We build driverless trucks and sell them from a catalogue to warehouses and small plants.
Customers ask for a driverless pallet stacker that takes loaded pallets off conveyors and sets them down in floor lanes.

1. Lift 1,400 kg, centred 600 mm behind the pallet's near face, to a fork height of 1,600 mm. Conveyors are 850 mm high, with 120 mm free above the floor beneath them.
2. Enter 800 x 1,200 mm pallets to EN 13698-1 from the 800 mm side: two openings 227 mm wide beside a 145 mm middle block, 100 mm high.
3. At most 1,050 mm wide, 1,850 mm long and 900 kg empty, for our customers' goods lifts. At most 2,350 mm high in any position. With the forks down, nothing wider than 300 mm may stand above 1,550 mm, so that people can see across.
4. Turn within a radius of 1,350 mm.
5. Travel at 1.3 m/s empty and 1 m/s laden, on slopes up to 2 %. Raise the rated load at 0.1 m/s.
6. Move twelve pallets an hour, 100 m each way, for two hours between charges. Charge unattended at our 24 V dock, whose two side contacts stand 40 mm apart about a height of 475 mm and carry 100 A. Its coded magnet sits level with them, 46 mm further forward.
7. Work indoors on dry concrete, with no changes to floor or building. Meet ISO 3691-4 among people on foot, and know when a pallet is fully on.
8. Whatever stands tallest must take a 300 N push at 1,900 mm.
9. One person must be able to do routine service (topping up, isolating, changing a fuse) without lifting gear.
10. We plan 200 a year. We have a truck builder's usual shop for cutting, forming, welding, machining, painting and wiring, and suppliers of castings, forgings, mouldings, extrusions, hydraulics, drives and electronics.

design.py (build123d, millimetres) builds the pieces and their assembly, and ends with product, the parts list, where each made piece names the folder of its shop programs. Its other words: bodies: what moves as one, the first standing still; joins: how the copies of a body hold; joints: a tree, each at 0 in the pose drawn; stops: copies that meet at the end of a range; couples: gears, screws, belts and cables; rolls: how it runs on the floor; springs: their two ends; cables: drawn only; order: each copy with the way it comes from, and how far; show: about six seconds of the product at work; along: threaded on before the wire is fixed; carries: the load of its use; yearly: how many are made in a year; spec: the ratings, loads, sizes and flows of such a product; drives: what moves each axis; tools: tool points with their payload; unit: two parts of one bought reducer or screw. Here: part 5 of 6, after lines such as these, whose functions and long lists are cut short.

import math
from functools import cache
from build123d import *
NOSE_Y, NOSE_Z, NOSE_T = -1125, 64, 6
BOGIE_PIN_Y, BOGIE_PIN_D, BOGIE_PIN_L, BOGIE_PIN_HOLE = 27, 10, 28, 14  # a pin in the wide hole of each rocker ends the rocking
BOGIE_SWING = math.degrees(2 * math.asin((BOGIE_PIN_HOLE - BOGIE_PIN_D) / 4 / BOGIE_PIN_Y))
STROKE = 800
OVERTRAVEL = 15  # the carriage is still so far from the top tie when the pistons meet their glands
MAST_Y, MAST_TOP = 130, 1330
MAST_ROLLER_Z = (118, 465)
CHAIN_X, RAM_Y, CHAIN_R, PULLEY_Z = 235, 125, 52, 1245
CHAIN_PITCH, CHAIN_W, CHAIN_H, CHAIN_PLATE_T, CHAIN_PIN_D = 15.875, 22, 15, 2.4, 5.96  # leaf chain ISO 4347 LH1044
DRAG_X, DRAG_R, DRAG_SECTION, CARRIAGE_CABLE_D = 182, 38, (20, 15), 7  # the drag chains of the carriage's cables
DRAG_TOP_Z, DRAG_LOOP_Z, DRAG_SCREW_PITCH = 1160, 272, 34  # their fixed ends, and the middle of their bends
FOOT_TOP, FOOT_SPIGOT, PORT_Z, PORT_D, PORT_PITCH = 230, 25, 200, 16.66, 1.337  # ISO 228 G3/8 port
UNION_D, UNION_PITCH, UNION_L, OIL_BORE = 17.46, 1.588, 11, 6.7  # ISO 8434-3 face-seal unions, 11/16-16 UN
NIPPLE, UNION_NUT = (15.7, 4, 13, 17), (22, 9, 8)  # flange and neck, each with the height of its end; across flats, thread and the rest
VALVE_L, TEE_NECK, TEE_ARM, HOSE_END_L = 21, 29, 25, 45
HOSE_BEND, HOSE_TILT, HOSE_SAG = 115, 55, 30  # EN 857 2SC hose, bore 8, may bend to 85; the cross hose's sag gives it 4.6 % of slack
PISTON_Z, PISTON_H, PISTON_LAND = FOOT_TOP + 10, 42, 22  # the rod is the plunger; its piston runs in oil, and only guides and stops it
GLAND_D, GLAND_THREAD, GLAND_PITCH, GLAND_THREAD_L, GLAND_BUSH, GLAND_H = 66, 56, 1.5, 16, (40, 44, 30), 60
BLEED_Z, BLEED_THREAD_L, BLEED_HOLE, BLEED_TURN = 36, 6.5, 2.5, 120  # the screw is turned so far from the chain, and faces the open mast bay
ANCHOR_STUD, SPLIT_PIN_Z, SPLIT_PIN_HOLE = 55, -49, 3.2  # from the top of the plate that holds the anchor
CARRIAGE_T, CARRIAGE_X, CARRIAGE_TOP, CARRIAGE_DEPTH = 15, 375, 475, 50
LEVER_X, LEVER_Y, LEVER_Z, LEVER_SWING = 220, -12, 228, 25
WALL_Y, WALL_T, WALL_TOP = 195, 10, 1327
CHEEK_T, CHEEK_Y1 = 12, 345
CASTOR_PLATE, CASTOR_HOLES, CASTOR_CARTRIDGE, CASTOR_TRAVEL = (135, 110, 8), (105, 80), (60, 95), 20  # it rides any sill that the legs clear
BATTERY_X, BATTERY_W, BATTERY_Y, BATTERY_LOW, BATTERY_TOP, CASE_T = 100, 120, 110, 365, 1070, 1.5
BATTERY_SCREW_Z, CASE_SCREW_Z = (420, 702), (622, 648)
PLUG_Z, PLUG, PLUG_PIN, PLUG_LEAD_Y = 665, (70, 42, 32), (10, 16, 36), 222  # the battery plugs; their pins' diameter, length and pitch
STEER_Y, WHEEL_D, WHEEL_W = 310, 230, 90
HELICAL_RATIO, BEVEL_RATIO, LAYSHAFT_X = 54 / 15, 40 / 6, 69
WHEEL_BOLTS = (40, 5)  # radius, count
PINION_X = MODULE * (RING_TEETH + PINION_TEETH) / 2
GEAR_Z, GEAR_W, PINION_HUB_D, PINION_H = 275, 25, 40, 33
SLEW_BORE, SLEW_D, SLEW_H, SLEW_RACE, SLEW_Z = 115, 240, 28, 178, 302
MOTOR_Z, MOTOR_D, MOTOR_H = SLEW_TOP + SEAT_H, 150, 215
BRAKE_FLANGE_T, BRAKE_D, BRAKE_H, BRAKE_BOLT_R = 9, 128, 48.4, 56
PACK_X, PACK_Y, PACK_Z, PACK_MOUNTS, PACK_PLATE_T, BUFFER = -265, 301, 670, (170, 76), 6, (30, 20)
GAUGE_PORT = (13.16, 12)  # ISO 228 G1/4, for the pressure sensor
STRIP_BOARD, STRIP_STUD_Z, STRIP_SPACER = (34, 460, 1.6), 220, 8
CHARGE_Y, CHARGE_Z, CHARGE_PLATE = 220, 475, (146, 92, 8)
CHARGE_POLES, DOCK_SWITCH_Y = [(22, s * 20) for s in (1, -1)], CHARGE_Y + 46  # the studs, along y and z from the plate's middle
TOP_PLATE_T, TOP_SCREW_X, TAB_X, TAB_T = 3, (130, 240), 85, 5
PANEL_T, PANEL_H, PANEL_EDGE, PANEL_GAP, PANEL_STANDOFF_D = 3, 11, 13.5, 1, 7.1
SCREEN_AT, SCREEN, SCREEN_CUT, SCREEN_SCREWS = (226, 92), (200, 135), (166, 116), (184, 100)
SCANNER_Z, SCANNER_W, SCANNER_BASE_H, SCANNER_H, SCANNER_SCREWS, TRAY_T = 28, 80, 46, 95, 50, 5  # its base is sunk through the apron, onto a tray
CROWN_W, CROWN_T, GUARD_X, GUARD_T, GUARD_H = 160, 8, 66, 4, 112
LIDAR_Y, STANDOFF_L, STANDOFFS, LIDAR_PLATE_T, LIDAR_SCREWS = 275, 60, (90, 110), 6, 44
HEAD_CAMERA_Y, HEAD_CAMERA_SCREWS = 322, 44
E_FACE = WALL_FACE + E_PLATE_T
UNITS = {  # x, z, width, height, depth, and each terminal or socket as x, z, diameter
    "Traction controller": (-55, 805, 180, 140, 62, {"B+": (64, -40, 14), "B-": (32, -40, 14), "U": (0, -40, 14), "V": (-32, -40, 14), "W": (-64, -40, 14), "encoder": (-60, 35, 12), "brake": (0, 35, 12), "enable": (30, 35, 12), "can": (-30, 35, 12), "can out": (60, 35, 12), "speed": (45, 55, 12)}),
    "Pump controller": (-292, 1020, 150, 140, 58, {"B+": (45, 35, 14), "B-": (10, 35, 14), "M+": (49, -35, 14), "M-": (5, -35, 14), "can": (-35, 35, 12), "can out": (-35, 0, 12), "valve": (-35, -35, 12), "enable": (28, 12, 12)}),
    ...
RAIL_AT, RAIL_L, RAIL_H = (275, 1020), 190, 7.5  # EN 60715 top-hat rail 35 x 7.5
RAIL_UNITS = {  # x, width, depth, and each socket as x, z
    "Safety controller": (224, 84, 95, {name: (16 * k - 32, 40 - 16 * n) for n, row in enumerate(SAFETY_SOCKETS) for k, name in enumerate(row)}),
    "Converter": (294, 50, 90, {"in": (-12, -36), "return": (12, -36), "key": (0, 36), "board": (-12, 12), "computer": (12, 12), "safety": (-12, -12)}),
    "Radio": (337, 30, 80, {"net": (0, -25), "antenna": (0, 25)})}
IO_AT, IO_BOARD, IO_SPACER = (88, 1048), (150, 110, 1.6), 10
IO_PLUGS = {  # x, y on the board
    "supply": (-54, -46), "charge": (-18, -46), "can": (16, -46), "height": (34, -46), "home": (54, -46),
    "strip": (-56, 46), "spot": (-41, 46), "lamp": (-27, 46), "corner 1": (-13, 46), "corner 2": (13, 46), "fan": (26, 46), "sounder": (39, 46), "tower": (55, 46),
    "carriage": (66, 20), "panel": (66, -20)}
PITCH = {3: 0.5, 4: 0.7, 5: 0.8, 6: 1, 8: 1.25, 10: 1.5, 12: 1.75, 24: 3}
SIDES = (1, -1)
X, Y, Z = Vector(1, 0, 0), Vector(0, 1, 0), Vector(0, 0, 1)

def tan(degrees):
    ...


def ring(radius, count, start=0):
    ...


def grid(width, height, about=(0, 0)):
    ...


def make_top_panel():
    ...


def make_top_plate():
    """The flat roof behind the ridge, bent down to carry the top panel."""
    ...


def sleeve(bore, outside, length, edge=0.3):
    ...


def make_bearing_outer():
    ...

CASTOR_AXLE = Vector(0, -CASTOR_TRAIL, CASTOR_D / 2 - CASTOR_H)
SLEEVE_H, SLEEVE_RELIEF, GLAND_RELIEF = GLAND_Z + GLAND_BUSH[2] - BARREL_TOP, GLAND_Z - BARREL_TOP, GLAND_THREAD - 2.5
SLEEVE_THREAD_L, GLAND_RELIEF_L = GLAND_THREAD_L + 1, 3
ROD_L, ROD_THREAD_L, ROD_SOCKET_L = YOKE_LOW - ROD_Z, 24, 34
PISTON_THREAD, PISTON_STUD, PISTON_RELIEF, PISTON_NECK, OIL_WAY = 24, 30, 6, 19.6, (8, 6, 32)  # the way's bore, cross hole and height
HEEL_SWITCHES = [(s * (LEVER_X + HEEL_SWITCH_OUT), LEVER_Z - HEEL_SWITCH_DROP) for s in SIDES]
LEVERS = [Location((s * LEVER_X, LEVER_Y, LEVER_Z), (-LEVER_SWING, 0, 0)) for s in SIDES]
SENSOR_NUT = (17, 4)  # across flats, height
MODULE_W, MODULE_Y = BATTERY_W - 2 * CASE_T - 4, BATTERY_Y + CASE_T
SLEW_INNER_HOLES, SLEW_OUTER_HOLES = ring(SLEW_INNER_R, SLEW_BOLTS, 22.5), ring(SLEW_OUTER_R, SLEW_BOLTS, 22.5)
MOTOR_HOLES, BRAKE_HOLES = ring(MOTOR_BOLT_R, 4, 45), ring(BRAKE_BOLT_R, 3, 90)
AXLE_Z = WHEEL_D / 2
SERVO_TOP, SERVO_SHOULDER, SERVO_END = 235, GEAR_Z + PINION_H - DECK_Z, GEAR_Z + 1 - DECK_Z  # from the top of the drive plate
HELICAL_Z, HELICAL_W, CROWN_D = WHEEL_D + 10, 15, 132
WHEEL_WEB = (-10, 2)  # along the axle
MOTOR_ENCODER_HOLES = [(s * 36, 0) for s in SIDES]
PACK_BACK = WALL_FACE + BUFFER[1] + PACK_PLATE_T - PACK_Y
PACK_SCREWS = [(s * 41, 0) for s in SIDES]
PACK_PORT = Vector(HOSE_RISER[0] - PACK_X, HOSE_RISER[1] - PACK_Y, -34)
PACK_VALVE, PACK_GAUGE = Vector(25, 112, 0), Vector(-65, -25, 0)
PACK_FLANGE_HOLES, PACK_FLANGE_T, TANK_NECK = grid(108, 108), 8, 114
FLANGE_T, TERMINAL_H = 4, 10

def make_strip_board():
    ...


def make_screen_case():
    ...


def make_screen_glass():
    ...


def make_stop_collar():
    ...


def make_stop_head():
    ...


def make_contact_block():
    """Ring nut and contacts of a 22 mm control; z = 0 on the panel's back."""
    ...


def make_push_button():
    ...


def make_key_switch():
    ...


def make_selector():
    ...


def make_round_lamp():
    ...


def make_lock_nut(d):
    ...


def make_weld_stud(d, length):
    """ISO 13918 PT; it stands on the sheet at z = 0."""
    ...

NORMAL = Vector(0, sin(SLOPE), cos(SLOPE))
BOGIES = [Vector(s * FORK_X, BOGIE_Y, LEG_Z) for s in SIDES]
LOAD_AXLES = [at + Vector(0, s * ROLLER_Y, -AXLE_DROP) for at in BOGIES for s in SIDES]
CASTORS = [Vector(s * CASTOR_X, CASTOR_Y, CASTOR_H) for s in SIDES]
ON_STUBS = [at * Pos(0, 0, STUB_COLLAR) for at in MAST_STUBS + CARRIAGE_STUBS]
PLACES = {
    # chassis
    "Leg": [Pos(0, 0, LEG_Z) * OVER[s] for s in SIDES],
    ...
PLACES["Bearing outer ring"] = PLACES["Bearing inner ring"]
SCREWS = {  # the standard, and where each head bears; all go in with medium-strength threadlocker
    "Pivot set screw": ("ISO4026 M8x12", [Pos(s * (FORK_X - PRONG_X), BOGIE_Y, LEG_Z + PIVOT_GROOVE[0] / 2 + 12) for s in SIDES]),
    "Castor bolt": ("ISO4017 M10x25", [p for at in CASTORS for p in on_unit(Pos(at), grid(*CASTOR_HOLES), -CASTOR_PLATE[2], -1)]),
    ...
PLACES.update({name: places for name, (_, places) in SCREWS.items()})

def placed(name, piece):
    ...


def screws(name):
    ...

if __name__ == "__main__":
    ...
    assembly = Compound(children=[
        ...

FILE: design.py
        *placed("Strip board", make_strip_board()),  # Strip board
        *placed("Strip stud", make_weld_stud(4, 16)),  # Strip stud
        *placed("Strip spacer", sleeve(4.2, 8, STRIP_SPACER - 1)),  # Strip spacer
        *placed("Strip nut", make_lock_nut(4)),  # Strip nut
        *placed("Round lamp", make_round_lamp()),  # Round lamp
        *placed("Lamp holder", make_contact_block()),  # Lamp holder
        *placed("Stop collar", make_stop_collar()),  # Stop collar
        *placed("Stop head", make_stop_head()),  # Stop head
        *placed("Stop contacts", make_contact_block()),  # Stop contacts
        *placed("Top plate", make_top_plate()),  # Top plate
        *placed("Top panel", make_top_panel()),  # Top panel
        *placed("Panel standoff", sleeve(5, PANEL_STANDOFF_D, TOP_PLATE_T + PANEL_GAP + PANEL_H - PANEL_T, 0.05)),  # Panel standoff
        *placed("Screen case", make_screen_case()),  # Screen case
        *placed("Screen glass", make_screen_glass()),  # Screen glass
        *placed("Push button", make_push_button()),  # Push button
        *placed("Mode selector", make_selector()),  # Mode selector
        *placed("Key switch", make_key_switch()),  # Key switch
        *placed("Switch contacts", make_contact_block()),  # Switch contacts
        *placed("Bearing outer ring", make_bearing_outer()),  # Bearing outer ring
        *screws("Pivot set screw"),  # Pivot set screw
        *screws("Castor bolt"),  # Castor bolt
        *screws("Guard screw"),  # Guard screw
        *screws("Mast head bolt"),  # Mast head bolt
        *screws("Pad screw"),  # Pad screw
        *screws("Tie bolt"),  # Tie bolt
        *screws("Foot bolt"),  # Foot bolt
        *screws("Rod screw"),  # Rod screw
        *screws("Drag chain screw"),  # Drag chain screw
        *screws("Lever block screw"),  # Lever block screw
        *screws("Spring peg"),  # Spring peg
        *screws("Carriage sensor screw"),  # Carriage sensor screw
        *screws("Wire screw"),  # Wire screw
        *screws("Height encoder screw"),  # Height encoder screw
        *screws("Battery screw"),  # Battery screw
        *screws("Case screw"),  # Case screw
        *screws("Deck bolt"),  # Deck bolt
        *screws("Outer ring screw"),  # Outer ring screw
        *screws("Inner ring screw"),  # Inner ring screw
        *screws("Wheel bolt"),  # Wheel bolt
        *screws("Motor screw"),  # Motor screw
        *screws("Brake screw"),  # Brake screw
        *screws("Motor encoder screw"),  # Motor encoder screw
        *screws("Steering motor screw"),  # Steering motor screw
        *screws("Pinion end screw"),  # Pinion end screw
        *screws("Steering stop screw"),  # Steering stop screw
        *screws("Home screw"),  # Home screw
        *screws("Home bracket screw"),  # Home bracket screw
        *screws("Pack screw"),  # Pack screw
        *screws("Pack flange screw"),  # Pack flange screw
        *screws("Buffer screw"),  # Buffer screw
        *screws("Electrical plate screw"),  # Electrical plate screw
        *screws("Unit screw"),  # Unit screw
        *screws("Rail screw"),  # Rail screw
        *screws("Board screw"),  # Board screw
        *screws("Fan screw"),  # Fan screw
        *screws("Sounder screw"),  # Sounder screw
        *screws("Charge plate screw"),  # Charge plate screw
        *screws("Bumper screw"),  # Bumper screw
        *screws("Scanner screw"),  # Scanner screw
        *screws("Post bolt"),  # Post bolt
        *screws("Fitting screw"),  # Fitting screw
        *screws("Lidar screw"),  # Lidar screw
        *screws("Head camera screw"),  # Head camera screw
        *screws("Lidar plate screw"),  # Lidar plate screw
        *screws("Skirt screw"),  # Skirt screw
        *screws("Cover screw"),  # Cover screw
        *screws("Badge screw"),  # Badge screw
        *screws("Top plate screw"),  # Top plate screw
        *screws("Tab screw"),  # Tab screw
        *screws("Screen screw"),  # Screen screw
        *screws("Panel screw"),  # Panel screw
    ])

# ---------------------------------------------------------------- the product

def every(*names):
    return [f"{name}-{k + 1}" for name in names for k in range(len(PLACES[name]))]


def nth(k, *names):
    return [f"{name}-{k}" for name in names]


def place_of(copy):
    name, _, k = copy.rpartition("-")
    return PLACES[name][int(k) - 1]


def way_of(copy):
    return Plane(place_of(copy)).z_dir


S235, S355, DC01, C45, ALU = "mild steel S235", "structural steel S355", "steel DC01", "steel C45", "aluminium 6061-T6"
GREY, BLUE, BLACK = "#3a454d paint", "#6ba3de paint", "#31373c paint"
ZINC, DARK, OPAL = "zinc steel", "black plastic", "#f4f8ff plastic"
MADE = {  # material and finish of what the shop makes
    (S355, GREY): ["Leg", "Outer upright", "Inner upright", "Top tie", "Bottom tie", "Yoke cheek", "Yoke block", "Cylinder lug", "Mast head",
                   "Carriage plate", "Roller bracket", "Anchor beam", "Bracket doubler", "Heel brace", "Heel stop", "Roller stub"],
    (S355, "#565f66 paint"): ["Fork", "Fork rib", "Outer fork rib", "Heel doubler", "Fork tip", "Nose plate"],
    (S235, "#565f66 paint"): ["Fork conduit"],
    (S235, GREY): ["Bulkhead", "Cheek", "Deck", "Castor shelf", "Battery shelf", "Bumper seat", "Carriage rim", "Drive plate", "Post", "Post spine", "Post lug", "Crown plate", "Lidar guard"],
    (S235, "#1c1e20 paint"): ["Bumper bar", "Apron", "Apron wing", "Scanner tray"],
    (S355, "#1c1e20 paint"): ["Cylinder foot", "Barrel", "Gland sleeve"],
    (S355, ZINC): ["Rocker", "Lever block"],
    ("cast iron", "cast iron"): ["Piston"],
    (DC01, ZINC): ["Home bracket"],
    (S235, ZINC): ["Castor shim"],
    (DC01, GREY): ["Arch guard"],
    (S355, "#dcdedd paint"): ["Right heel lever", "Left heel lever"],
    (DC01, BLUE): ["Charge side cover", "Plain side cover", "Cover rib"],
    (DC01, BLACK): ["Front cover", "Skirt", "Scanner hood", "Front lip", "Side lip", "Top plate"],
    (S235, BLACK): ["Lap plate", "Cover tab", "Cover tube", "Cover rail"],
    (DC01, "#56626b paint"): ["Battery case"],
    (C45, ZINC): ["Gland"],
    (C45, "blackened steel"): ["Chain pulley", "Ring gear", "Pinion", "Pinion washer"],
    ("hardened shaft steel", "chrome"): ["Piston rod"],
    ("hardened shaft steel", "ground steel"): ["Bogie pivot"],
    (C45, "ground steel"): ["Pulley pin", "Roller axle"],
    (ALU, "aluminium"): ["Motor seat", "Lidar plate", "Electrical plate", "Pack plate"],
    ("aluminium 5052-H32", "aluminium"): ["Badge", "Number plate", "Rating plate"],
    ("acetal (POM)", DARK): ["Guide pad"],
    ("acrylic", OPAL): ["Corner diffuser"],
    ("acrylic", "#8feaff plastic"): ["Strip diffuser"],
    ("ABS", "#3f4448 plastic"): ["Top panel"],
    ("spring steel", ZINC): ["Lever spring"],
    ("FR4", "green"): ["IO board", "Strip board"]}


def thread(size, at, way, length, male=False, pitch=None):
    at = Vector(at)
    return {"male": male, "d": size, "pitch": pitch or PITCH[size], "from": list(at), "to": list(at + way * length)}


def tapped(size, places, way, depth):
    return [thread(size, at, way, depth) for at in places]


def union_end(face, way):
    return thread(UNION_D, face, -way, UNION_L, True, UNION_PITCH)


def bought(name, material, finish, grams, threads=()):
    return {"bought": name, "material": material, "finish": finish, "grams": grams, **({"threads": list(threads)} if threads else {})}


CASTOR = "sprung stabiliser swivel castor, 100 x 50 polyurethane wheel, 150 high, plate 135 x 110, 1200 N preload, 40 N/mm, 20 mm travel, 450 kg rolling, 900 kg static"
MAST_ROLLER = "combined mast roller bearing 89.2 x 36, bore 35, with a side thrust roller that an eccentric sets by 2 mm, static 90 kN"
SLEWING = "four-point slewing ring bearing 115 x 240 x 28, sealed, static 135 kN"
GEARBOX = "upright helical and bevel wheel gearbox 24:1, taper roller output, 1500 kg wheel load"
WHEEL = "drive wheel 230 x 90, polyurethane on cast iron, 1500 kg"
MOTOR = "induction traction motor 24 V 1.5 kW, 3000 rpm, 80 A"
BRAKE = "spring-applied brake 16 N m, 24 V, bore 20, with a 9 mm steel friction flange and threads for an encoder"
SERVO = "servo motor 24 V 400 W with two-channel absolute encoder and 40:1 planetary gearbox, taper roller output, 6 kN radial"
POWER_PACK = "hydraulic power pack 24 V 3 kW, 9 l/min, 4 l tank, check valve, proportional lowering valve, relief valve sealed at 140 bar"
SWIVEL_TEE, HOSE_END = "swivel run tee ISO 8434-3, 11/16-16 UN, 350 bar", "crimped hose end DN 8 with a swivel nut, ISO 12151-1, 11/16-16 UN, 350 bar"
LEAF_CHAIN = "leaf chain ISO 4347 LH1044, 79 pitches of 15.875, 67 kN, pinned at each end to a slotted anchor bolt M12"
SCANNER, NAV_LIDAR = "safety laser scanner 80 x 80 x 95, IEC 61496 type 3, 270 deg, 24 V 6 W", "navigation lidar 360 deg, 24 V 6 W, Ethernet"
TOWER, SPOT = "three-tier LED signal tower 50 mm, 24 V 2 W", "blue LED spot lamp 24 V 6 W"
E_STOP, SCREEN_UNIT = "emergency stop button for a 22 mm hole, domed 40 mm head, twist to release", "touch screen 7 inch, 24 V 5 W, Ethernet"
CHARGE_UNIT, FAN, LAMP = "charging contact plate, 2 poles, 100 A", "axial fan 80 x 80 x 25, 24 V 2 W", "signal lamp 22 mm, 50 mm blue lens, LED, 24 V"
STEM = [thread(22, (0, 0, -0.5), -Z, 11.5, True, 1.5)]
RING_NUT = [thread(22, (0, 0, 0), -Z, 11, pitch=1.5)]
SENSOR_BODY = [thread(12, (0, 0, -2), -Z, 40, True, 1)]
OIL_STUD = [thread(PORT_D, (0, 0, 0), -Z, 12, True, PORT_PITCH)]
UNION_THREAD = [thread(UNION_D, (0, 0, 0), -Z, UNION_NUT[1], pitch=UNION_PITCH)]
UNIT_NAMES = {
    "Traction controller": ("AC traction motor controller 24 V 250 A, CAN, with brake output and safe torque off", "#25282b plastic", 1900),
    "Pump controller": ("DC pump motor controller 24 V 250 A, CAN, with a safe enable of motor and valve", "#25282b plastic", 1500),
    "Steering drive": ("servo drive 24 V 60 A, CAN, with safe torque off", "#25282b plastic", 600),
    "Computer": ("fanless navigation computer 24 V 35 W, with CAN, USB and powered Ethernet ports", "aluminium", 1800),
    "Minus block": ("power distribution block, 7 studs, 300 A", DARK, 300),
    "Main fuse": ("fuse box, 300 A main fuse, 125 A charging fuse, 15 A control fuse and 5 A precharge fuse", "#b8452b plastic", 300),
    "Main contactor": ("DC contactor 24 V 400 A, with a mirror contact", DARK, 800),
    "Precharge relay": ("precharge relay 24 V with a 10 ohm 50 W resistor", DARK, 150),
    **dict.fromkeys(("Charge contactor", "Return contactor"), ("DC contactor 24 V 125 A, with a mirror contact and a 1 A fused sense tap on its inlet", DARK, 600)),
    "Plus block": ("power distribution block, 5 studs, 300 A, one of them behind a 63 A fuse", "#b8452b plastic", 250),
    "Safety controller": ("two-channel safety controller 24 V 5 W, with speed and position monitor and analogue inputs, rail mounted", "#e8c31c plastic", 500),
    "Converter": ("isolated DC-DC converter 24 V to 24 V, 240 W, rail mounted, remote on", "grey plastic", 650),
    "Radio": ("Wi-Fi client 24 V 4 W, rail mounted", "grey plastic", 250)}
BOUGHT = {
    "Lifting eye": bought("high-strength eye bolt M12, grade 8, with the sizes of DIN 580, 1000 kg", "forged alloy steel", ZINC, 170, [thread(12, (0, 0, 0), -Z, 20.5, True)]),
    "Load roller": bought("load roller 85 x 60, polyurethane on a steel sleeve, for two 6204 bearings, 600 kg", "polyurethane", "#2a2422 plastic", 750),
    "Bearing inner ring": {"bought": "BEARING 6204"}, "Bearing outer ring": {"bought": "BEARING 6204"},
    "Bogie stop pin": bought("hardened dowel pin ISO 8735 10 m6 x 28, with an M6 thread to draw it", "hardened steel", "ground steel", 15, tapped(6, [(0, 0, BOGIE_PIN_L)], -Z, 10)),
    "Bogie shim": bought("shim ring 20 x 28 x 1, steel, DIN 988", "steel", "ground steel", 2.4),
    "Castor plate": bought(CASTOR, ZINC, ZINC, 1800), "Castor plunger": bought(CASTOR, "steel", "ground steel", 600),
    "Castor fork": bought(CASTOR, ZINC, ZINC, 780), "Castor wheel": bought(CASTOR, "polyurethane", "#8a3b1e plastic", 450),
    "Mast roller hub": bought(MAST_ROLLER, "bearing steel", "ground steel", 570), "Mast roller tyre": bought(MAST_ROLLER, "bearing steel", "ground steel", 940),
    "Gland bush": bought("wrapped composite bush 40 x 44 x 30", "mild steel strip with sintered bronze and PTFE lining", "tin-plated steel", 59),
    "Pulley bush": bought("wrapped composite bush 25 x 28 x 25", "mild steel strip with sintered bronze and PTFE lining", "tin-plated steel", 24),
    "Rocker bush": bought("wrapped composite bush 20 x 23 x 10", "mild steel strip with sintered bronze and PTFE lining", "tin-plated steel", 8),
    "Rod seal": bought("hydraulic u-cup seal 40 x 50 x 7, TPU 93 shore, 400 bar", "TPU", "blue rubber", 4.75),
    "Gland O-ring": {"bought": "ORING 53x2.5"},
    "Bleed screw": bought("bleed screw M6 x 10 with a cone seat and a hexagon socket", "steel", ZINC, 1.3, [thread(6, (0, 0, 0), -Z, 5, True)]),
    "Wiper": bought("rod wiper seal 40 x 48 x 5, rubber NBR", "rubber NBR", "black rubber", 4),
    "Port seal": bought("bonded seal G 3/8, 17.28 x 23.8 x 2.03, nitrile, 400 bar", ZINC, ZINC, 2.4),  # its lip is drawn as tightened, in one with its ring
    "Hose grommet": bought("push-in rubber grommet for a 36 mm hole, 30 mm bore, 15 long", "rubber NBR", "black rubber", 9),
    "Cable gland": {"bought": "GLAND M16"},
    "Burst valve": bought("hose burst valve in a straight adaptor, G3/8 to ISO 8434-3 11/16-16 UN, 350 bar", "steel", ZINC, 65, [*OIL_STUD, union_end(Z * VALVE_L, Z)]),
    "Swivel tee": bought(SWIVEL_TEE, "steel", ZINC, 130, [union_end(Z * TEE_NECK + way * TEE_ARM, way) for way in (X, Z)]), "Tee nut": bought(SWIVEL_TEE, "steel", ZINC, 28, UNION_THREAD),
    "Hose end": bought(HOSE_END, "steel", ZINC, 80), "Hose nut": bought(HOSE_END, "steel", ZINC, 28, UNION_THREAD),
    "Pressure sensor": bought("two-channel pressure sensor 250 bar, G1/4 with its seal, 24 V", "stainless steel", "stainless steel", 90, [thread(GAUGE_PORT[0], (0, 0, 0), -Z, GAUGE_PORT[1], True, PORT_PITCH)]),
    "Pulley circlip": bought("shaft circlip DIN 471 25 x 1.2, groove 23.9 x 1.3", "spring steel", "blackened spring steel", 2),
    "Chain anchor": bought(LEAF_CHAIN, "forged steel", ZINC, 170, [thread(12, (0, 0, 20), -Z, 20 + ANCHOR_STUD, True)]),
    "Lift chain": bought(LEAF_CHAIN, "alloy steel", "steel", 140),  # the mass of these end links alone
    "Anchor split pin": bought("opened split pin ISO1234 3.2 x 20, in 12 mm pin, zinc-plated steel", "mild steel", ZINC, 1.4),
    "Drag chain end": bought("end bracket of a drag chain 15 x 10 inside, bend radius 38, 1000 long", "pa6", DARK, 10),  # the chain between the ends is drawn round
    "Anchor lock nut": {"bought": "ISO4032 M12"}, "Anchor nut": {"bought": "ISO4032 M12"}, "Anchor jam nut": {"bought": "ISO4035 M12"}, "Strip nut": {"bought": "ISO10511 M4"},
    "Contact nut": {"bought": "ISO4032 M10"}, "Pad washer": {"bought": "ISO7089 M8"},
    "Crown grommet": bought("open rubber grommet for a 30 mm hole in 8 mm plate", "rubber EPDM", "black rubber", 8),
    "Tip sensor": bought("photoelectric sensor M12 x 1, 24 V, with a test input", "brass", "nickel", 25, SENSOR_BODY),
    "Heel switch": bought("inductive proximity sensor M12 x 1, non-flush, 10 mm range, 24 V", "brass", "nickel", 25, SENSOR_BODY),

    "Home switch": bought("inductive proximity sensor M12 x 1, 4 mm range, 24 V", "brass", "nickel", 25, SENSOR_BODY),
    "Dock switch": bought("coded magnetic safety switch M12 x 1, two channels, 25 mm range, 24 V", "brass", "nickel", 25, SENSOR_BODY),
    "Sensor nut": bought("lock nut M12 x 1, 17 across flats, 4 high", "brass", "nickel", 4, [thread(12, (0, 0, 0), Z, SENSOR_NUT[1], pitch=1)]),
    "Lever pin": bought("headed clevis pin 8 x 84 with a groove for an E-clip", "steel", ZINC, 34), "Lever clip": {"bought": "DIN6799 6"},
    "Lever peg": bought("plain weld pin 5 x 10, ISO 13918 UT", S235, "copper plated steel", 1.6),
    "Strip stud": bought("weld stud M4 x 16, ISO 13918 PT, steel 4.8, copper plated", S235, "copper plated steel", 1.4, [thread(4, (0, 0, 2), Z, 14, True)]),
    "Pallet camera": bought("3D pallet camera 24 V 5 W, Ethernet", "aluminium", DARK, 380),
    "Range sensor": bought("laser range sensor 24 V 2 W", "aluminium", DARK, 330),
    "Junction box": bought("sensor junction box, 8 ways, 24 V", "pa6", DARK, 120),
    "Height encoder": bought("two-channel draw-wire encoder 2000 mm, 24 V, CAN", "aluminium", "aluminium", 750),
    "Battery": bought("lithium iron phosphate battery module 25.6 V 50 Ah with BMS protection and thermistor, 200 A fuse, touch-proof socket, CAN", "steel", "#20262b paint", 13500,
                      tapped(8, [(0, WALL_Y, z) for z in BATTERY_SCREW_Z], -Y, 16) + tapped(6, [(0, MODULE_Y, z) for z in CASE_SCREW_Z], Y, 12)),
    "Battery plug": bought("battery plug 2 poles, 160 A, with pilot contacts and a grip", "pa6", "#b8452b plastic", 220),
    "Slewing outer ring": bought(SLEWING, "bearing steel", "ground steel", 3970), "Slewing inner ring": bought(SLEWING, "bearing steel", "ground steel", 3200),
    "Steering motor": bought(SERVO, "aluminium", "#1c1e20 paint", 3900), "Steering shaft": bought(SERVO, "steel", "ground steel", 490, tapped(10, [(0, 0, SERVO_END)], Z, 22)),
    "Gear case": bought(GEARBOX, "cast iron", "#4b5a66 paint", 15500, tapped(8, [(x, y, GEAR_Z) for x, y in SLEW_INNER_HOLES], -Z, 18)),
    "Gearbox input": bought(GEARBOX, "steel", "ground steel", 480), "Gearbox layshaft": bought(GEARBOX, "steel", "ground steel", 1250),
    "Gearbox output": bought(GEARBOX, "steel", "ground steel", 3400, tapped(12, [(x, y, WHEEL_WEB[1]) for x, y in ring(*WHEEL_BOLTS)], Z, 21.9)),
    "Wheel rim": bought(WHEEL, "cast iron", "#1c1e20 paint", 6500), "Wheel tyre": bought(WHEEL, "polyurethane", "#8a3b1e plastic", 1400),
    "Traction motor": bought(MOTOR, "aluminium", "aluminium", 13000, tapped(6, [(x, y, MOTOR_H) for x, y in BRAKE_HOLES], -Z, 15)),
    "Traction rotor": bought(MOTOR, "steel", "ground steel", 6700),
    "Brake flange": bought(BRAKE, "steel", "ground steel", 780),
    "Brake body": bought(BRAKE, S235, ZINC, 2340, tapped(4, [(x, y, BRAKE_H) for x, y in MOTOR_ENCODER_HOLES], -Z, 10)),
    "Brake disc": bought(BRAKE, "steel hub, aluminium disc with linings", "black linings", 255),
    "Motor encoder": bought("hollow-shaft two-channel safety encoder 58 mm, 1024 lines, 5 V", "aluminium", DARK, 180),
    "Pack buffer": bought("rubber buffer 30 x 20, M8, stud and tapped hole", "rubber NR", "black rubber", 35, [thread(8, (0, 0, 0), -Z, 10, True), thread(8, (0, 0, BUFFER[1]), -Z, 9)]),
    "Pack manifold": bought(POWER_PACK, "aluminium", "aluminium", 5200, tapped(10, [(x, PACK_BACK, z) for x, z in PACK_SCREWS], Y, 20)
                            + tapped(6, [(x, y, 40) for x, y in PACK_FLANGE_HOLES], -Z, 14)
                            + [union_end(PACK_PORT, -Z), thread(GAUGE_PORT[0], PACK_GAUGE, X, GAUGE_PORT[1] + 2, pitch=PORT_PITCH)]),
    "Tank clip": bought("worm-drive hose clip DIN 3017, 110 to 130, band 12", "stainless steel", "stainless steel", 40),
    "Pack tank": bought(POWER_PACK, "HDPE", "#e9e4d2 plastic", 4000), "Pack motor": bought(POWER_PACK, "steel", "#1c1e20 paint", 12500),
    **{name: bought(text, "aluminium" if grams > 1000 else "pa6", finish, grams) for name, (text, finish, grams) in UNIT_NAMES.items()},
    "Rail": bought("top-hat rail EN 60715 35 x 7.5", "steel", ZINC, 65),
    "Board spacer": bought("spacer sleeve 3.2 x 6 x 10", "pa6", "white plastic", 0.3),
    "Strip spacer": bought("spacer sleeve 4.2 x 8 x 7", "pa6", "white plastic", 0.3),
    "Panel standoff": {"bought": "STANDOFF M5x12"},
    "Fan frame": bought(FAN, "pbt, glass-filled", DARK, 50), "Fan rotor": bought(FAN, "pbt, glass-filled", "dark grey plastic", 35),
    "Sounder": bought("voice warning speaker 24 V 3 W", "ABS", DARK, 150),
    "Charge plate": bought(CHARGE_UNIT, "pa6", DARK, 140), "Charge contact": bought(CHARGE_UNIT, "copper", "nickel", 110, [thread(10, (CHARGE_POLES[0][0], 0, 0), -Z, 23, True)]),
    "Safety edge": bought("pressure-sensitive safety edge switch 30 x 40, rubber EPDM, 8k2", "rubber EPDM", "black rubber", 1300),
    "Scanner base": bought(SCANNER, "aluminium", DARK, 620, tapped(5, [(s * SCANNER_SCREWS / 2, 0, 0) for s in SIDES], Z, 10)),
    "Scanner head": bought(SCANNER, "PC", "#b9bdc0 plastic", 160),
    "Lidar standoff": bought("hexagon standoff M6 x 60, male-female, 10 across flats", "steel", ZINC, 38, [thread(6, (0, 0, 0), -Z, CROWN_T, True), thread(6, (0, 0, STANDOFF_L), -Z, 14)]),
    "Lidar base": bought(NAV_LIDAR, "aluminium", "#a9adb0 paint", 260, tapped(4, grid(LIDAR_SCREWS, LIDAR_SCREWS), Z, 9)), "Lidar head": bought(NAV_LIDAR, "PC", DARK, 150),
    "Head camera": bought("stereo camera 5 V 3 W, USB", "aluminium", "aluminium", 75, tapped(4, [(s * HEAD_CAMERA_SCREWS / 2, 0, 0) for s in SIDES], -Z, 9)),
    "Spot lamp": bought(SPOT, "aluminium", DARK, 330), "Spot lens": bought(SPOT, "PC", "#1560ff plastic", 35),
    "Floor camera": bought("depth camera 5 V 3 W, USB", "aluminium", DARK, 170),
    "Signal tower": bought(TOWER, "aluminium", "#d8dadb plastic", 260), "Green tower lens": bought(TOWER, "PC", "#35e0a8 plastic", 45),
    "Amber tower lens": bought(TOWER, "PC", "#f0eee6 plastic", 45), "Red tower lens": bought(TOWER, "PC", "#f0e9e9 plastic", 45),
    "Antenna": bought("Wi-Fi antenna 2.4 and 5 GHz", "ABS", DARK, 30),
    "Corner LED strip": bought("self-adhesive LED strip 8 mm, white, 24 V 3 W", "PET", "white plastic", 8),
    "Round lamp": bought(LAMP, "PC", "#4a5cff plastic", 25, STEM), "Lamp holder": bought(LAMP, "pa6", "grey plastic", 20, RING_NUT),
    "Stop collar": bought(E_STOP, "pa6", DARK, 14, STEM), "Stop head": bought(E_STOP, "pa6", "red plastic", 14), "Stop contacts": bought("contact block with ring nut, 22 mm, 2 NC", "pa6", "grey plastic", 32, RING_NUT),
    "Screen case": bought(SCREEN_UNIT, "ABS", "#2a2d30 plastic", 520, tapped(4, grid(*SCREEN_SCREWS), Z, 6.5)), "Screen glass": bought(SCREEN_UNIT, "glass", "#9fa8c4 plastic", 60),
    "Push button": bought("push button 22 mm, momentary, flush", "zinc", "chrome", 30, STEM),
    "Mode selector": bought("selector switch 22 mm, 2 positions", "zinc", "chrome", 32, STEM),
    "Key switch": bought("key selector switch 22 mm, 2 positions", "zinc", "chrome", 55, STEM),
    "Switch contacts": bought("contact block with ring nut, 22 mm, 1 NO", "pa6", "grey plastic", 25, RING_NUT),
    **{name: {"bought": standard} for name, (standard, _) in SCREWS.items()}}
PIECES = {**{name: {"folder": name.lower().replace(" ", "_"), "material": material, "finish": finish} for (material, finish), names in MADE.items() for name in names}, **BOUGHT}
PIECES["Cover screw"]["finish"] = BLUE
PIECES["Anchor split pin"]["set"] = True  # it goes in straight, and its legs are then bent apart
PIECES["Piston"]["threads"] = [thread(PISTON_THREAD, (0, 0, PISTON_H + PISTON_RELIEF), Z, PISTON_STUD - PISTON_RELIEF, True)]
PIECES["Piston rod"]["threads"] = [thread(PISTON_THREAD, (0, 0, 0), Z, ROD_SOCKET_L), thread(12, (0, 0, ROD_L), -Z, ROD_THREAD_L)]
PIECES["Gland"]["threads"] = [thread(GLAND_THREAD, (0, 0, 0), Z, GLAND_THREAD_L, True, GLAND_PITCH), thread(6, (0, GLAND_D / 2, BLEED_Z), -Y, BLEED_THREAD_L)]
PIECES["Gland sleeve"]["threads"] = [thread(GLAND_THREAD, (0, 0, SLEEVE_RELIEF), Z, SLEEVE_THREAD_L, pitch=GLAND_PITCH)]
PIECES["Nose plate"]["threads"] = [thread(12, (0, 0, 0), Y, NOSE_T, pitch=1)]
PIECES["Carriage plate"]["threads"] = [thread(12, (x, 0, z), Y, CARRIAGE_T, pitch=1) for x, z in HEEL_SWITCHES]
PIECES["Cheek"]["threads"] = [thread(12, (0, DOCK_SWITCH_Y, CHARGE_Z), X, CHEEK_T, pitch=1)]

# What moves as one, and the joints between
BODIES, JOINTS = {"frame": []}, []


def joint(name, on, copies, at, axis, kind="hinge", **more):
    """A body and the joint that carries it share a name."""
    BODIES[name] = copies
    JOINTS.append({"name": name, "type": kind, "on": on, "moves": name, "at": list(at), "axis": list(axis), **more})


def stub_parts(numbers):
    return [copy for k in numbers for copy in nth(k, "Roller stub", "Mast roller hub")]


joint("steering", "frame", every("Gear case", "Slewing inner ring", "Ring gear", "Motor seat", "Inner ring screw", "Traction motor", "Motor screw", "Brake flange", "Brake body",
                                 "Brake screw", "Motor encoder", "Motor encoder screw", "Home screw", "Steering stop screw"), (0, STEER_Y, SLEW_Z), Z, range=[-90, 90])
joint("traction", "steering", every("Wheel tyre", "Wheel rim", "Gearbox output", "Wheel bolt"), (0, STEER_Y, AXLE_Z), -X)
joint("layshaft", "steering", every("Gearbox layshaft"), (LAYSHAFT_X, STEER_Y, HELICAL_Z), Z)
joint("traction rotor", "steering", every("Traction rotor", "Gearbox input", "Brake disc"), (0, STEER_Y, MOTOR_Z), Z)
joint("steering pinion", "frame", every("Pinion", "Steering shaft", "Pinion washer", "Pinion end screw"), (PINION_X, STEER_Y, GEAR_Z), Z)
joint("lift", "frame", every("Inner upright", "Top tie", "Bottom tie", "Tie bolt", "Yoke cheek", "Yoke block", "Piston rod", "Rod screw", "Piston",
                             "Pulley pin", "Pulley circlip") + stub_parts(range(1, 5)), (0, MAST_Y, MAST_ROLLER_Z[1]), Z, "slide", range=[0, STROKE])
joint("carriage", "lift", every("Carriage plate", "Carriage rim", "Roller bracket", "Anchor beam", "Bracket doubler", "Heel brace", "Heel stop", "Fork", "Fork rib", "Outer fork rib", "Heel doubler",
                                "Fork conduit", "Fork tip", "Nose plate", "Tip sensor", "Heel switch", "Lever block", "Lever block screw", "Lever pin", "Lever clip", "Lever spring", "Spring peg",
                                "Pallet camera", "Range sensor", "Junction box", "Carriage sensor screw", "Wire screw")
      + stub_parts(range(5, 9)) + every("Sensor nut")[:4] + every("Drag chain screw")[:4]
      + [copy for k in (1, 2) for copy in nth(k, "Chain anchor", "Lift chain", "Anchor nut", "Anchor lock nut", "Anchor jam nut", "Anchor split pin", "Drag chain end")],
      (0, MAST_Y, MAST_ROLLER_Z[1]), Z, "slide", range=[0, STROKE + OVERTRAVEL])
for k, at in enumerate(ON_STUBS, 1):
    joint(f"mast roller {k}", "lift" if k < 5 else "carriage", nth(k, "Mast roller tyre"), at.position, X)
for k, (s, hand) in enumerate(zip(SIDES, ("Right", "Left")), 1):
    joint(f"chain pulley {k}", "lift", nth(k, "Chain pulley", "Pulley bush"), (s * CHAIN_X, RAM_Y, PULLEY_Z), X)
    joint(f"heel lever {k}", "carriage", [f"{hand} heel lever-1", f"Lever peg-{k}"], LEVERS[k - 1].position, X, range=[0, LEVER_SWING])
    joint(f"castor spring {k}", "frame", nth(k, "Castor plunger"), CASTORS[k - 1], Z, "slide", range=[0, CASTOR_TRAVEL],
          holds_by="load")  # the floor pushes it up against the castor's own spring, which lies undrawn in the cartridge
    joint(f"castor swivel {k}", f"castor spring {k}", nth(k, "Castor fork"), CASTORS[k - 1], Z)
    joint(f"castor wheel {k}", f"castor swivel {k}", nth(k, "Castor wheel"), CASTORS[k - 1] + CASTOR_AXLE, -X)
    joint(f"bogie {k}", "frame", [copy for n in (2 * k - 1, 2 * k) for copy in nth(n, "Rocker", "Rocker bush", "Roller axle")] + [f"Bearing inner ring-{n}" for n in range(4 * k - 3, 4 * k + 1)],
          BOGIES[k - 1], X, range=[-BOGIE_SWING, BOGIE_SWING])
for k, at in enumerate(LOAD_AXLES, 1):
    joint(f"load roller {k}", f"bogie {(k + 1) // 2}", [f"Load roller-{k}", f"Bearing outer ring-{2 * k - 1}", f"Bearing outer ring-{2 * k}"], at, -X)


def joined(how, *pairs):
    return [[a, b, how] for a, b in pairs]


def each_to(name, other):
    """Each copy of a piece with the copy of the other that is its own."""
    count, hosts = len(PLACES[name]), len(PLACES[other])
    return [(f"{name}-{k + 1}", f"{other}-{k * hosts // count + 1}") for k in range(count)]


JOINS = [
    # MAG fillet welds in a jig, none in a roller's track; the forks' heels are welded through and sealed from inside
    # The ends of fork ribs and heel doublers, the arms of the heel braces and the cheeks' rear edges are welded through too, from bevels that the welder grinds
    *joined("weld", ("Leg-1", "Leg-2"), *each_to("Leg", "Bulkhead"), *each_to("Outer upright", "Leg"), *each_to("Cheek", "Outer upright"), *each_to("Cheek", "Bulkhead"), *each_to("Deck", "Bulkhead"),
            *each_to("Deck", "Cheek"), *each_to("Castor shelf", "Bulkhead"), *each_to("Castor shelf", "Cheek"), *each_to("Battery shelf", "Bulkhead"), *each_to("Cylinder lug", "Bulkhead"),
            *each_to("Bumper seat", "Leg"), *each_to("Inner upright", "Top tie"), *each_to("Yoke cheek", "Top tie"), *each_to("Yoke cheek", "Yoke block"),
            *[(f"Roller stub-{k + 1}", f"{'Inner upright' if k < 4 else 'Roller bracket'}-{k // 2 % 2 + 1}") for k in range(8)],
            *[pair for name in ("Carriage rim", "Roller bracket", "Anchor beam", "Bracket doubler", "Heel brace", "Heel stop", "Fork") for pair in each_to(name, "Carriage plate")],
            *each_to("Roller bracket", "Anchor beam"), *each_to("Heel brace", "Anchor beam"), *each_to("Bracket doubler", "Roller bracket"),
            *each_to("Heel brace", "Bracket doubler"), *[pair for name in ("Fork rib", "Outer fork rib", "Heel doubler") for host in ("Fork", "Carriage plate") for pair in each_to(name, host)],
            *each_to("Heel doubler", "Outer fork rib"), *each_to("Fork conduit", "Fork rib"), *each_to("Fork tip", "Fork"), *each_to("Nose plate", "Fork tip"),
            *each_to("Barrel", "Cylinder foot"), *each_to("Gland sleeve", "Barrel"), *[pair for name in ("Apron", "Apron wing", "Scanner tray") for pair in each_to(name, "Bumper bar")],
            ("Post-1", "Post spine-1"), *each_to("Post lug", "Post spine"), ("Crown plate-1", "Post-1"), *each_to("Lidar guard", "Crown plate")),
    # short fillet welds from inside, and capacitor-discharge studs
    *joined("weld", ("Lap plate-1", "Cover rail-1"), *each_to("Cover tab", "Front cover"), *[("Front cover-1", stud) for stud in every("Strip stud")], ("Lever peg-1", "Right heel lever-1"), ("Lever peg-2", "Left heel lever-1")),
    *joined("weld", ("Cover rail-1", "Skirt-1"), ("Cover rail-2", "Front cover-1"), *each_to("Cover tube", "Front cover"), *[(tube, "Cover rail-2") for tube in every("Cover tube")],
            *[(rib, f"{'Charge' if k < 2 else 'Plain'} side cover-1") for k, rib in enumerate(every("Cover rib"))],
            *[pair for name in ("Scanner hood", "Front lip", "Side lip") for pair in each_to(name, "Skirt")]),
    *joined("press", *each_to("Rocker bush", "Rocker"), *each_to("Mast roller hub", "Roller stub"), *each_to("Bearing inner ring", "Roller axle"), *each_to("Bearing outer ring", "Load roller"), *each_to("Bogie stop pin", "Leg"),
            *[(f"Rocker-{k + 1}", f"Roller axle-{k // 2 * 2 + n}") for k in range(4) for n in (1, 2)], *each_to("Gland bush", "Gland"), *each_to("Wiper", "Gland"), *each_to("Rod seal", "Gland"), *each_to("Pulley bush", "Chain pulley"),
            *each_to("Panel standoff", "Top plate"), ("Hose grommet-1", "Bulkhead-1"), ("Hose grommet-2", "Deck-2"), ("Pack tank-1", "Pack manifold-1"), *each_to("Battery plug", "Battery")),
    # acrylic foam tape and contact adhesive
    *joined("glue", *each_to("Rating plate", "Battery case"), ("Number plate-1", "Charge side cover-1"), ("Number plate-2", "Plain side cover-1"), *each_to("Corner diffuser", "Skirt"),
            *each_to("Corner LED strip", "Corner diffuser"), ("Strip diffuser-1", "Front cover-1"), ("Safety edge-1", "Bumper bar-1")),
    *joined("clamp", ("Tank clip-1", "Pack tank-1")),
    *joined("snap", *each_to("Pulley circlip", "Pulley pin"), ("Crown grommet-1", "Crown plate-1"), *[(f"{name}-1", "Rail-1") for name in RAIL_UNITS])]


# Order of assembly
def put(copies, way=None, travel=60, **more):
    """Copies that go in together, from one side."""
    return {"put": copies, **({"from": list(way), "travel": travel} if way else {}), **more}


def via(copies, *moves):
    return {"put": copies, "path": [list(move) for move in moves]}


def fit(copies, travel=50, sense=1):
    """Each copy comes along its own axis; those that come from the same side share a step."""
    sides = {}
    for copy in copies:
        sides.setdefault(tuple(round(v * sense, 4) + 0.0 for v in way_of(copy)), []).append(copy)
    return [put(same, way, travel) for way, same in sides.items()]


def drive_in(*names):
    return [step for name in names for step in fit(every(name), int(SCREWS[name][0].split("x")[1]) + 5)]


def outside(travel, *names):
    """The first of a pair comes from +x and the second from -x."""
    return [put(nth(k, *names), s * X, travel) for k, s in enumerate(SIDES, 1)]


def group(name, *steps):
    return {"group": name, "steps": list(steps)}


def roller_steps(k):
    rings = lambda n: nth(n, "Bearing inner ring", "Bearing outer ring")
    return group(f"roller {k}", put(nth(k, "Roller axle")), put(rings(2 * k - 1), X), put(nth(k, "Load roller"), -X, 90), put(rings(2 * k), -X))


def bogie_steps(k):
    first, second = 2 * k - 1, 2 * k
    return [roller_steps(first), roller_steps(second), *[group(f"rocker {n}", put(nth(n, "Rocker")), *fit(nth(n, "Rocker bush"), 20, -1)) for n in (first, second)],
            group(f"bogie {k}", put([f"@rocker {first}"]), put([f"@roller {first}"], X), put([f"@roller {second}"], X), put([f"@rocker {second}"], X)), put([f"@bogie {k}"], Z, 100),
            put([f"Bogie shim-{first}", f"Bogie shim-{second}"], Z, 100)]


def cylinder_steps(k):
    """The rod seal and the wiper go in folded to a kidney, and open in their grooves."""
    of = lambda *names: nth(k, *names)
    return [group(f"gland {k}", put(of("Gland")), put(of("Rod seal"), in_place="opened"), put(of("Gland bush"), -Z), put(of("Wiper"), in_place="opened"), put(of("Gland O-ring"), -Z),
                  *fit(of("Bleed screw"), 15)),
            group(f"piston {k}", put(of("Piston rod")), put(of("Piston"), -Z)),
            group(f"cylinder {k}", put(of("Cylinder foot")), put(of("Barrel"), Z), put(of("Gland sleeve"), Z), put([f"@piston {k}"], Z, 900), put([f"@gland {k}"], Z, 120),
                  *fit(of("Port seal")), *fit(of("Burst valve"))),
            via([f"@cylinder {k}"], Z * 45, Y * -200)]


def couple(*numbers):
    """A hose's end is held still while its nut is screwed on."""
    return [put(nth(k, "Hose end", "Hose nut"), way_of(f"Hose end-{k}"), 70) for k in numbers]


def side_cover_steps(k, name):
    way = SIDES[k - 1] * X
    return [group(name, put([f"{name}-1"]), put(every("Cover rib")[2 * k - 2:2 * k], -way - Y), put(nth(k, "Number plate"), way),
                  put(nth(k + 1, "Stop collar", "Stop head"), way), put(nth(k + 1, "Stop contacts"), -way)), put([f"@{name}"], way, 400)]


def rollers_on(numbers):
    return [put(nth(k, "Mast roller hub", "Mast roller tyre"), way_of(f"Roller stub-{k}"), 30) for k in numbers]


ANCHOR_WAYS = [  # the way out of each anchor and of its nuts
    *[([Z * 250, Y * -150], [Z * -40, X * -s * 125, Z * 300, Y * -150]) for s in SIDES],
    *[([Z * 58, X * -s * 53, Z * 65, Y * -220], [Z * -40, X * -s * 53, Y * -220]) for s in SIDES]]


def anchor_steps(k):
    """A chain is hung from the carriage first, and then laid over its pulley to the frame."""
    anchor_way, nut_way = ANCHOR_WAYS[k - 1]
    return [group(f"anchor {k}", put(nth(k, "Chain anchor", "Lift chain")), put(nth(k, "Anchor lock nut"), -Z, 70)), via([f"@anchor {k}"], *anchor_way),
            via(nth(k, "Anchor nut"), *nut_way), via(nth(k, "Anchor jam nut"), *nut_way), *fit(nth(k, "Anchor split pin"), 30)]


ORDER = [
    put(["Leg-1"]), put(["Leg-2"], -X), put(["Bulkhead-1"], Z), put(every("Cylinder lug"), -Y), put(["Battery shelf-1"], -Y),
    *[step for k, s in enumerate(SIDES, 1) for step in (group(f"flank {k}", put(nth(k, "Outer upright")), put(nth(k, "Cheek"), Y)), put([f"@flank {k}"], s * X))],
    put(every("Castor shelf"), Y, 200), put(every("Deck"), Y, 200), *outside(60, "Bumper seat"),
    *bogie_steps(1), *bogie_steps(2), *fit(every("Bogie pivot"), 130), *fit(every("Bogie stop pin")), *drive_in("Pivot set screw"),
    put(["Arch guard-1"], -Y), *drive_in("Guard screw"), *fit(every("Hose grommet"), 20), *fit(every("Cable gland"), 20),
    put(["Height encoder-1"], Z), *drive_in("Height encoder screw"), *cylinder_steps(1), *cylinder_steps(2), *drive_in("Foot bolt"),
    put(every("Swivel tee", "Tee nut"), X), *couple(1, 2, 3),
    put(every("Castor shim"), -Z, 20), *[put(nth(k, "Castor plate", "Castor plunger", "Castor fork", "Castor wheel"), -Z, 100) for k in (1, 2)], *drive_in("Castor bolt"),
    put(every("Battery"), -Y, 120), *drive_in("Battery screw"), put(every("Battery case"), -Y, 120), *drive_in("Case screw"), put(every("Rating plate"), -Y),
    group("steering motor", put(every("Steering motor", "Steering shaft")), put(["Pinion-1"], -Z), put(["Pinion washer-1"], -Z), *drive_in("Pinion end screw")),
    group("motor seat", put(["Motor seat-1"]), *drive_in("Steering stop screw", "Home screw")),
    group("wheel unit", put(every("Gear case", "Gearbox input", "Gearbox layshaft", "Gearbox output")), put(every("Wheel rim", "Wheel tyre"), -X, 150), *drive_in("Wheel bolt"), put(["Ring gear-1"], Z)),
    group("drive", put(["Drive plate-1"]), put(every("Slewing outer ring", "Slewing inner ring"), -Z), *drive_in("Outer ring screw"), put(["@wheel unit"], -Z, 80), put(["@motor seat"], Z),
          *drive_in("Inner ring screw"), put(["@steering motor"], Z, 100), *drive_in("Steering motor screw"), put(every("Traction motor", "Traction rotor"), Z, 120), *drive_in("Motor screw"),
          put(every("Brake flange", "Brake body", "Brake disc"), Z, 100), *drive_in("Brake screw"), put(["Motor encoder-1"], Z), *drive_in("Motor encoder screw"),
          put(["Home bracket-1"], -X), *drive_in("Home bracket screw"), put(["Home switch-1"], -X), put(["Sensor nut-5"], -X, 40)),
    put(["@drive"], Y, 300), *drive_in("Deck bolt"),
    *[group(f"fork {k}", put(nth(k, "Fork")), put(nth(k, "Fork rib", "Outer fork rib"), -Z), put(nth(k, "Fork conduit"), s * X, 30), put(nth(k, "Heel doubler"), Y, 130),
            put(nth(k, "Fork tip"), -Y), put(nth(k, "Nose plate"), -Z)) for k, s in enumerate(SIDES, 1)],
    *[group(f"lever {k}", put([f"{hand} heel lever-1"]), *fit(nth(k, "Lever peg"))) for k, hand in ((1, "Right"), (2, "Left"))],
    group("carriage", put(["Carriage plate-1"]), put(every("Roller bracket"), Y), put(["Anchor beam-1"], Y, 180), put(every("Bracket doubler"), Y), put(every("Heel brace"), Y),
          put(["Carriage rim-1"], Z, 480), put(every("Heel stop"), -Y),
          *fit(every("Roller stub")[4:], 20), put(["@fork 1"], -Y), put(["@fork 2"], -Y), *rollers_on(range(5, 9)),
          put(every("Tip sensor"), -Y), put(every("Heel switch"), -Y), put(every("Sensor nut")[:4], Y, 30), put(every("Lever block"), -Y), *drive_in("Lever block screw", "Spring peg"), *fit(every("Lever spring")),
          put(["@lever 1"], -Y), put(["@lever 2"], -Y), *fit(every("Lever pin"), 90, -1), *[put(nth(k, "Lever clip"), Z, 20) for k in (1, 2)],
          put(every("Pallet camera", "Range sensor", "Junction box"), Y), *drive_in("Carriage sensor screw", "Wire screw"),
          *fit(every("Drag chain end")[:2]), *fit(every("Drag chain screw")[:4], 20)),
    group("mast", put(["Top tie-1"]), put(every("Yoke cheek"), -Z), put(every("Yoke block"), -Z), put(every("Inner upright"), -Z),
          *fit(every("Roller stub")[:4], 20), *rollers_on(range(1, 5)), put(["@carriage"], -Z, 460), via(["Bottom tie-1"], X * 800), *drive_in("Tie bolt")),
    put(["@mast"], Z, 1350), via(every("Rod screw"), Z * 50, Y * -100),
    *[step for k, s in enumerate(SIDES, 1) for step in (
        group(f"pulley {k}", put(nth(k, "Chain pulley")), put(nth(k, "Pulley bush"), s * X)), put([f"@pulley {k}"], -Y, 150),
        put(nth(k, "Pulley pin"), -s * X, 90), put(nth(k, "Pulley circlip"), s * X, 10))],
    *[step for k in range(1, 5) for step in anchor_steps(k)], *fit(every("Drag chain end")[2:], 200), *fit(every("Drag chain screw")[4:], 20),
    put(every("Mast head"), Z, 100), *drive_in("Mast head bolt"), put(every("Guide pad"), -Y), put(every("Pad washer"), -Y), *drive_in("Pad screw"), put(every("Lifting eye"), Z),
    group("power pack", put(["Pack tank-1"]), put(["Tank clip-1"], Z, 25), put(["Pack manifold-1"], Z), put(["Pack motor-1"], Z), *drive_in("Pack flange screw"),
          *fit(["Pressure sensor-1"], 20), put(["Pack plate-1"], -Y), *drive_in("Pack screw")),
    put(every("Pack buffer"), Y), put(["@power pack"], Y, 250), *drive_in("Buffer screw"), *couple(4),
    group("electrics", put(["Electrical plate-1"]), put(every(*UNITS), Y), *drive_in("Unit screw"), put(["Rail-1"], Y), *drive_in("Rail screw"), put(every(*RAIL_UNITS), Y),
          put(every("Board spacer"), Y), put(["IO board-1"], Y), *drive_in("Board screw")),
    put(["@electrics"], Y, 250), *drive_in("Electrical plate screw"), put(every("Battery plug"), Y, 30),
    put(every("Fan frame", "Fan rotor"), Y), put(["Sounder-1"], Y), *drive_in("Fan screw", "Sounder screw"),
    put(["Dock switch-1"], X), put(["Sensor nut-6"], -X, 40),
    group("charger", put(["Charge plate-1"]), put(every("Charge contact"), X), put(every("Contact nut"), -X)), put(["@charger"], X), *drive_in("Charge plate screw"),
    group("head", put(["Lidar plate-1"]), put(every("Lidar base", "Lidar head"), Z), *drive_in("Lidar screw"), put(["Head camera-1"], -Z), *drive_in("Head camera screw")),
    group("post", put(["Post spine-1"]), *outside(60, "Post lug"), put(["Post-1"], Y), put(["Crown plate-1"], Z), put(every("Lidar guard"), Z), put(["Crown grommet-1"], Z), put(every("Lidar standoff"), Z),
          put(["@head"], Z, 90), *drive_in("Lidar plate screw"), put(every("Spot lamp", "Spot lens"), Y), put(["Floor camera-1"], Y), put(every("Signal tower", "Green tower lens", "Amber tower lens", "Red tower lens"), -X),
          put(["Antenna-1"], X), *drive_in("Fitting screw")),
    group("bumper", put(["Bumper bar-1"]), put(every("Scanner tray"), Z), put(every("Apron", "Apron wing"), Z),
          *[put(nth(k, "Scanner base", "Scanner head"), Z) for k in (1, 2)], *drive_in("Scanner screw"), put(["Safety edge-1"], Y, 450)),
    put(["@bumper"], Y, 450), *drive_in("Bumper screw"),
    group("skirt", put(["Skirt-1"]), put(["Cover rail-1"], -Y), put(["Lap plate-1"], Z), *[put(nth(k, "Scanner hood"), (s, 1, 0)) for k, s in enumerate(SIDES, 1)],
          put(every("Front lip"), Y), *outside(30, "Side lip"), *[put(nth(k, "Corner diffuser"), (s, 1, 0)) for k, s in enumerate(SIDES, 1)],
          *[put(nth(k, "Corner LED strip"), (-s, -1, 0)) for k, s in enumerate(SIDES, 1)]),
    via(["@skirt"], Z * 35, Y * 20, Z * 15, Y * 400), *drive_in("Skirt screw"),
    group("front", put(["Front cover-1"]), put(every("Cover tab"), -Y), put(["Cover rail-2"], -Y), put(every("Cover tube"), -Y), put(every("Strip stud"), -Y),
          put(["Strip diffuser-1"], Y), put(every("Strip spacer"), -Y), put(["Strip board-1"], -Y),
          put(every("Strip nut"), -Y), put(["Round lamp-1"], Y), put(["Lamp holder-1"], -Y), put(nth(1, "Stop collar", "Stop head"), Y), put(["Stop contacts-1"], -Y)),
    put(["@front"], Y, 120), put(["Badge-1"], Y), *drive_in("Badge screw"),
    group("roof", put(["Top plate-1"]), put(every("Panel standoff"), -NORMAL, 20)), put(["@roof"], Z, 160), *drive_in("Top plate screw", "Tab screw"),
    put(["@post"], Z, 220), *drive_in("Post bolt"),
    group("panel", put(["Top panel-1"]), put(every("Screen case", "Screen glass"), NORMAL), *drive_in("Screen screw"), put(every("Push button", "Mode selector", "Key switch"), NORMAL),
          put(every("Switch contacts"), -NORMAL)),
    put(["@panel"], NORMAL, 130), *drive_in("Panel screw"),
    # Each side cover is the service door of its side, and slides off sideways alone: filler, hand lowering screw, fuses and battery plugs lie behind them.
    *side_cover_steps(1, "Charge side cover"), *side_cover_steps(2, "Plain side cover"), *drive_in("Cover screw")]

# Each lead ends in a keyed plug or a lug and is tied to its neighbours every 100 mm; plugs, lugs and ties are left out
#
# Supply rails
#   Battery   two 25.6 V 50 Ah modules side by side, each behind its own 200 A fuse and its plug; 300 A main fuse, 35 mm2
#   Charge    100 A through the side contacts, a contactor in each pole and a 125 A fuse, 35 mm2; nothing is fed from the pads' side of the
#             contactors, and a flat module is charged at its own socket
#   Drives    25.6 V behind the 400 A main contactor: pump 165 A and traction 80 A (200 A peak) on 35 mm2, steering 20 A (55 A peak, 63 A fuse) on 10 mm2;
#             the precharge relay fills their capacitors through 10 ohm, behind a 5 A fuse, before the contactor closes
#   Control   24 V 10 A from the converter, behind the 15 A fuse and the key switch: computer 2.5 A, safety controller with its contactors 1.8 A, IO board 1.5 A
#   Logic     5 V 0.1 A, made on the IO board
# Loads and inputs
#   Traction motor U, V, W, its encoder and its brake (24 V 1.3 A): traction controller, in loops that follow the steering
#   Steering motor and its absolute encoder: steering drive          Pump motor M+, M- and lowering valve: pump controller
#   Three stop buttons, safety edge, two scanners, reset button, and by the left carriage cable the tip and range sensors: safety controller
#     Every trip takes the enable from all three drives, so that the brake and the lowering valve close and pump and steering stop.
#     Stop buttons and edge also drop the main contactor, whose mirror contact must show it open before a reset.
#   Speed, steering angle and height: second channels of the three encoders, to the safety controller, which switches the scanners' fields
#     and allows 0.3 m/s at most with the forks leading or above 300 mm, and 0.5 m/s2 sideways in a bend
#   Charge and return contactors, their mirror contacts, the voltage on both pads, the dock switch and the IO board's request: safety controller
#     It closes both only at rest, with the dock's coded magnet and the charger's voltage present. The key, a stop button or the loss of the magnet drops both.
#     A mirror contact that stays shut, or a live pad away from the dock, blocks charging and driving.
#   Pressure sensor: safety controller. 1400 kg stands at 123 bar; above 134 bar (110 %) with the pump paused at 100 mm, it allows lowering only.
#   Charge request, fan, speaker, strip board, round lamp, corner lights, spot lamp, signal tower: outputs of the IO board
#   Home switch, panel buttons, and passed on by the safety controller the heel switches, tip sensors and range sensor: inputs of the IO board
#   Lidar, head and floor cameras, screen, radio, safety controller, and by the right carriage cable the pallet camera: ports of the computer, which feeds them
#   CAN: computer, pump controller, traction controller, steering drive, IO board, height encoder; each battery has its own port
BEND = 3.2  # the radius of a bend, in diameters
PHASE_RUN, PHASE_RISE = 55, 110  # a motor lead runs straight past its lug, and arches toward a corner so far above it
ENCODER_LOOP = (0, 385, 800)  # the outer corner of the loop in the motor encoder's lead
PLUS, MINUS, PHASE = (11, "red rubber"), (11, "black rubber"), (11, "orange rubber")
THIN_PLUS, THIN_MINUS, SERVO_LEAD = (7, "red rubber"), (7, "black rubber"), (8, "orange rubber")
CONTROL, SIGNAL, SAFETY, DATA, SENSOR = (5, "blue rubber"), (5, "grey rubber"), (5, "yellow rubber"), (5, "green rubber"), (4, "black rubber")
HOSE, CHAIN, CARRIAGE_CABLE, DRAW_WIRE = (16, "black rubber"), (CHAIN_H, "steel"), (CARRIAGE_CABLE_D, "black rubber"), (1, "steel")
DRAG_CHAIN = (DRAG_SECTION[1], DARK)
ACROSS, UPRIGHT, DIRECT = "across", "upright", "direct"


def drawn(kind, through):
    return {"d": kind[0], "finish": kind[1], "through": [[body, [round(v, 2) for v in at], [round(v, 4) for v in way]] for body, at, way in through]}


def cable(kind, *route):
    """Runs from corner to corner, with a bend at each. A body's name stands before the corners that it carries."""
    body, bodies, corners = "frame", [], []
    for item in route:
        if isinstance(item, str):
            body = item
        elif not corners or (Vector(item) - corners[-1]).length > 0.5:
            bodies.append(body)
            corners.append(Vector(item))
    ways = [(b - a).normalized() for a, b in zip(corners, corners[1:])]
    on_the_lift, elsewhere = CHAIN_R if kind is CHAIN else DRAG_R, HOSE_BEND if kind is HOSE else BEND * kind[0]
    through = [(bodies[0], corners[0], ways[0])]
    for body, corner, before, after in zip(bodies[1:], corners[1:], ways, ways[1:]):
        reach = (on_the_lift if body == "lift" else elsewhere) * tan(before.get_angle(after) / 2)
        through += [(body, corner - before * reach, before), (body, corner + after * reach, after)]
    through.append((bodies[-1], corners[-1], ways[-1]))
    apart = [point for point, before in zip(through, [None, *through]) if not before or (point[1] - before[1]).length > 0.5]
    return drawn(kind, apart)


def port(unit, name):
    """A terminal or socket on the electrical plate; they all look toward the front."""
    if unit == "IO board":
        return Vector(IO_AT[0] - IO_PLUGS[name][0], E_FACE + IO_SPACER + IO_BOARD[2], IO_AT[1] + IO_PLUGS[name][1])
    x, z, depth, places = (*UNITS[unit][:2], *UNITS[unit][4:]) if unit in UNITS else (RAIL_UNITS[unit][0], RAIL_AT[1], *RAIL_UNITS[unit][2:])
    return Vector(x + places[name][0], E_FACE + depth + TERMINAL_H, z + places[name][1])


def lead(kind, start, lane, first, *tail):
    """Forward from a port to its lane, along the lane (first across, first upright, or direct), and on by the tail's corners."""
    x, _, z = tail[0]
    elbow = {ACROSS: [(x, lane, start.Z)], UPRIGHT: [(start.X, lane, z)], DIRECT: []}[first]
    return cable(kind, start, (start.X, lane, start.Z), *elbow, (x, lane, z), *tail)

def from_plug(number, dz, *on):
    """The corners of a battery's lead, as far as the side of its plug. They lie close to the bulkhead, behind all that steers."""
    end = Vector(SIDES[number - 1] * BATTERY_X + math.copysign(PLUG[0] / 2, on[0][0] - SIDES[number - 1] * BATTERY_X), PLUG_LEAD_Y, PLUG_Z + dz)
    return [*[(x, PLUG_LEAD_Y, end.Z + drop) for x, drop in on], end]


def over_the_pulley(x):
    return ["lift", (x, RAM_Y + CHAIN_R, PULLEY_Z + CHAIN_R), (x, RAM_Y - CHAIN_R, PULLEY_Z + CHAIN_R), "carriage"]


def drag_loop(x):
    """The bend of a drag chain hangs free; it rises half as far as the carriage, and takes up whatever the lift chains stretch or wear."""
    return ["lift", *[(x, y, DRAG_LOOP_Z - DRAG_R) for y in DRAG_RUNS], "carriage"]
